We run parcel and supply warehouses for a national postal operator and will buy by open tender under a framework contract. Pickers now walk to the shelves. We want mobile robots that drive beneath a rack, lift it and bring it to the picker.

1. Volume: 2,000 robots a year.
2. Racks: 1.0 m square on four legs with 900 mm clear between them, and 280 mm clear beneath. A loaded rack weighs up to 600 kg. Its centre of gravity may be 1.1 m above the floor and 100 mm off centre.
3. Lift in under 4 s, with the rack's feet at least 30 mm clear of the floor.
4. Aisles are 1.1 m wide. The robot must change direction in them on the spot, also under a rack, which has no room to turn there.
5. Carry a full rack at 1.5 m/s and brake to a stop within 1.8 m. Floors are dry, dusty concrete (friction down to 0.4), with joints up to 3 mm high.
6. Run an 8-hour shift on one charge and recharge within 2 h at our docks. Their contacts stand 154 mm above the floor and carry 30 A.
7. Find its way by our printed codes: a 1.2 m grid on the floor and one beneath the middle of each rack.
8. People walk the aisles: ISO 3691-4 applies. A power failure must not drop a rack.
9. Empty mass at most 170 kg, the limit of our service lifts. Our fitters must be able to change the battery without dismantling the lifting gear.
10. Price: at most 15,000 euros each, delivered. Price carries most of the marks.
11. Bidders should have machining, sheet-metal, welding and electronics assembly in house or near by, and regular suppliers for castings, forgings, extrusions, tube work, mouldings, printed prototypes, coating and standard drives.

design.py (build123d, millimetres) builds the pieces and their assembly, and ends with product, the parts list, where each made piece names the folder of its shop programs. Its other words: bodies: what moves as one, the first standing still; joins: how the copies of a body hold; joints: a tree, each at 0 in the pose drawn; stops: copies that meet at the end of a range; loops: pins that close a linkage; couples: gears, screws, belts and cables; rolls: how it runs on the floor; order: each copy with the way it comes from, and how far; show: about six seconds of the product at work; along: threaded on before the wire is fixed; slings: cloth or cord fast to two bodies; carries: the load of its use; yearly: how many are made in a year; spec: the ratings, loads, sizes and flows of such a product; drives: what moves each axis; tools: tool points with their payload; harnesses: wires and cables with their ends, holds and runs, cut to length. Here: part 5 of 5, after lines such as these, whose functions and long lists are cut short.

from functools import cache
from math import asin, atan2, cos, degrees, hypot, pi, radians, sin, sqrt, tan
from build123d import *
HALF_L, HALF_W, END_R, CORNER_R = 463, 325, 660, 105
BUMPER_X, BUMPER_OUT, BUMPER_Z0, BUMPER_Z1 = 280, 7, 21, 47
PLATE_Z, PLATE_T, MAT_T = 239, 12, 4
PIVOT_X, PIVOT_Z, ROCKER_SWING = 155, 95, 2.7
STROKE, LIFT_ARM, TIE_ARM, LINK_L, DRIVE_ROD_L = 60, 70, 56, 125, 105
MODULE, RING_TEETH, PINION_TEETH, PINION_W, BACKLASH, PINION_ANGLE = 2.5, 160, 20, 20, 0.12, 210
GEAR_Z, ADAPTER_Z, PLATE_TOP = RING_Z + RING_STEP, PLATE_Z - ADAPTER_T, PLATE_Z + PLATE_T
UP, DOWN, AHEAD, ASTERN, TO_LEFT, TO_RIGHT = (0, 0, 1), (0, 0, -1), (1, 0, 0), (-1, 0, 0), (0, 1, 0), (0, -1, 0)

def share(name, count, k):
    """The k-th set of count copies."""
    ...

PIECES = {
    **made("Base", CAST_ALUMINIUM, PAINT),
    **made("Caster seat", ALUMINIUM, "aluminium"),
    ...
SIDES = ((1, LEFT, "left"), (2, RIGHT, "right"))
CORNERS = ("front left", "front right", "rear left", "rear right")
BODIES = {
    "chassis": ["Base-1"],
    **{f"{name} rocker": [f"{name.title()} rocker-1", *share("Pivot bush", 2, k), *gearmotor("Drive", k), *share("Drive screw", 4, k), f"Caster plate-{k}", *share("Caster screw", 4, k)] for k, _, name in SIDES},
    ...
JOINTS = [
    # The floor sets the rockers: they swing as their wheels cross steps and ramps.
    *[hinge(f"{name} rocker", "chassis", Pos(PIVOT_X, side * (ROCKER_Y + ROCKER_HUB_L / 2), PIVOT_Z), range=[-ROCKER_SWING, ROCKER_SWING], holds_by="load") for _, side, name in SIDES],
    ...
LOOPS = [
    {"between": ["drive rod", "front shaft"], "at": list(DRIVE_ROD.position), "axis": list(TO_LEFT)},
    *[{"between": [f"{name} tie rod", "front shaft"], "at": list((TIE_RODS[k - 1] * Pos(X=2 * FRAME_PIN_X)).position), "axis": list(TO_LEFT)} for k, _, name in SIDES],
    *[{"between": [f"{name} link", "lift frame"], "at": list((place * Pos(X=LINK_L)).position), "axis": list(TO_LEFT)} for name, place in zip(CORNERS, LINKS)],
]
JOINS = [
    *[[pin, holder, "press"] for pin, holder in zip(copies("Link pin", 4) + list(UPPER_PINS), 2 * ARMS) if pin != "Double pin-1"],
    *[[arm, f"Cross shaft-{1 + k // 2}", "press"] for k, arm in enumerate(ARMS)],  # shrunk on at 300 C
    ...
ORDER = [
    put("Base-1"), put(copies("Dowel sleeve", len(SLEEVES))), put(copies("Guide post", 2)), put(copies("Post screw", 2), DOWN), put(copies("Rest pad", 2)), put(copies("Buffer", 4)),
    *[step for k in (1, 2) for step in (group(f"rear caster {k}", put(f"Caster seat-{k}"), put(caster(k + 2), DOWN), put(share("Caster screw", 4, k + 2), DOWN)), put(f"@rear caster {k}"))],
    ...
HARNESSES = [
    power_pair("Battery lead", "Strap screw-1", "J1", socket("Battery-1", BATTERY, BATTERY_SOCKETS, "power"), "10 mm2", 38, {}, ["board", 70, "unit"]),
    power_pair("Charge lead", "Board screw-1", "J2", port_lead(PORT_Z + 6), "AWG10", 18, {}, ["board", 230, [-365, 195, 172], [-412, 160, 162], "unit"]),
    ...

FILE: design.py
product = {
    "name": "Shelf-lifting mobile robot, 600 kg",
    "yearly": 2000,
    "pieces": PIECES,
    "bodies": BODIES,
    "joins": JOINS,
    "joints": JOINTS,
    "loops": LOOPS,
    "couples": [{"follows": "pinion", "drive": "turntable", "ratio": -RING_TEETH / PINION_TEETH, "between": ["Pinion-1", "Toothed ring-1"]}],
    "stops": [{"joint": f"{name} rocker", "at": way * ROCKER_SWING, "between": [f"{name.title()} rocker-1", buffer]} for k, _, name in SIDES for way, buffer in zip((-1, 1), share("Buffer", 2, k))],
    "slings": [["Bellows-1", "chassis", "lift frame"]],
    "drives": [
        *[{"joint": f"{name} wheel", "by": [f"Drive reducer-{k}", f"Drive flange-{k}"], "rated": 33, "peak": 95, "speed": 1200, "brake": True} for k, _, name in SIDES],
        {"joint": "lift crank", "by": ["Lift reducer-1", "Lift flange-1"], "rated": 260, "peak": 420, "speed": 60, "brake": True},
        {"joint": "turntable", "by": ["Turn reducer-1", "Turn shaft-1"], "rated": 110, "peak": 300, "speed": 90, "brake": True},
    ],
    "tools": [{"on": "Load plate-1", "at": [0, 0, PLATE_TOP + MAT_T], "payload_kg": 600}],
    "rolls": {"along": list(AHEAD), "wheels": [[f"{name} wheel", f"Tread-{k}"] for k, _, name in SIDES] + [[f"{name} caster wheels", f"Caster wheels-{k}"] for k, name in enumerate(CORNERS, 1)]},
    "carries": [{"on": ["Grip mat-1"], "newtons": 5900}],
    "harnesses": HARNESSES,
    "order": ORDER,
    "show": [
        {"light": True, "seconds": 0.3},
        {"move": {"roll": 400}, "seconds": 1.2},
        {"move": {"lift crank": 180}, "seconds": 3},
        {"move": {"turntable": 180}, "seconds": 2},
        {"move": {"roll": 800}, "seconds": 1.2},
    ],
    "spec": {
        "size": [2 * (HALF_L + BUMPER_OUT), 2 * (HALF_W + BUMPER_OUT), PLATE_TOP + MAT_T],  # over the bumpers
        "grams": 130000,
        "volts": 48,
        "run_hours": 8,
        "work": [{"drive": "lift crank", "by": "motor", "out": "lift", "travel": STROKE, "newtons": 6300, "rated": 260000}],
    },
}
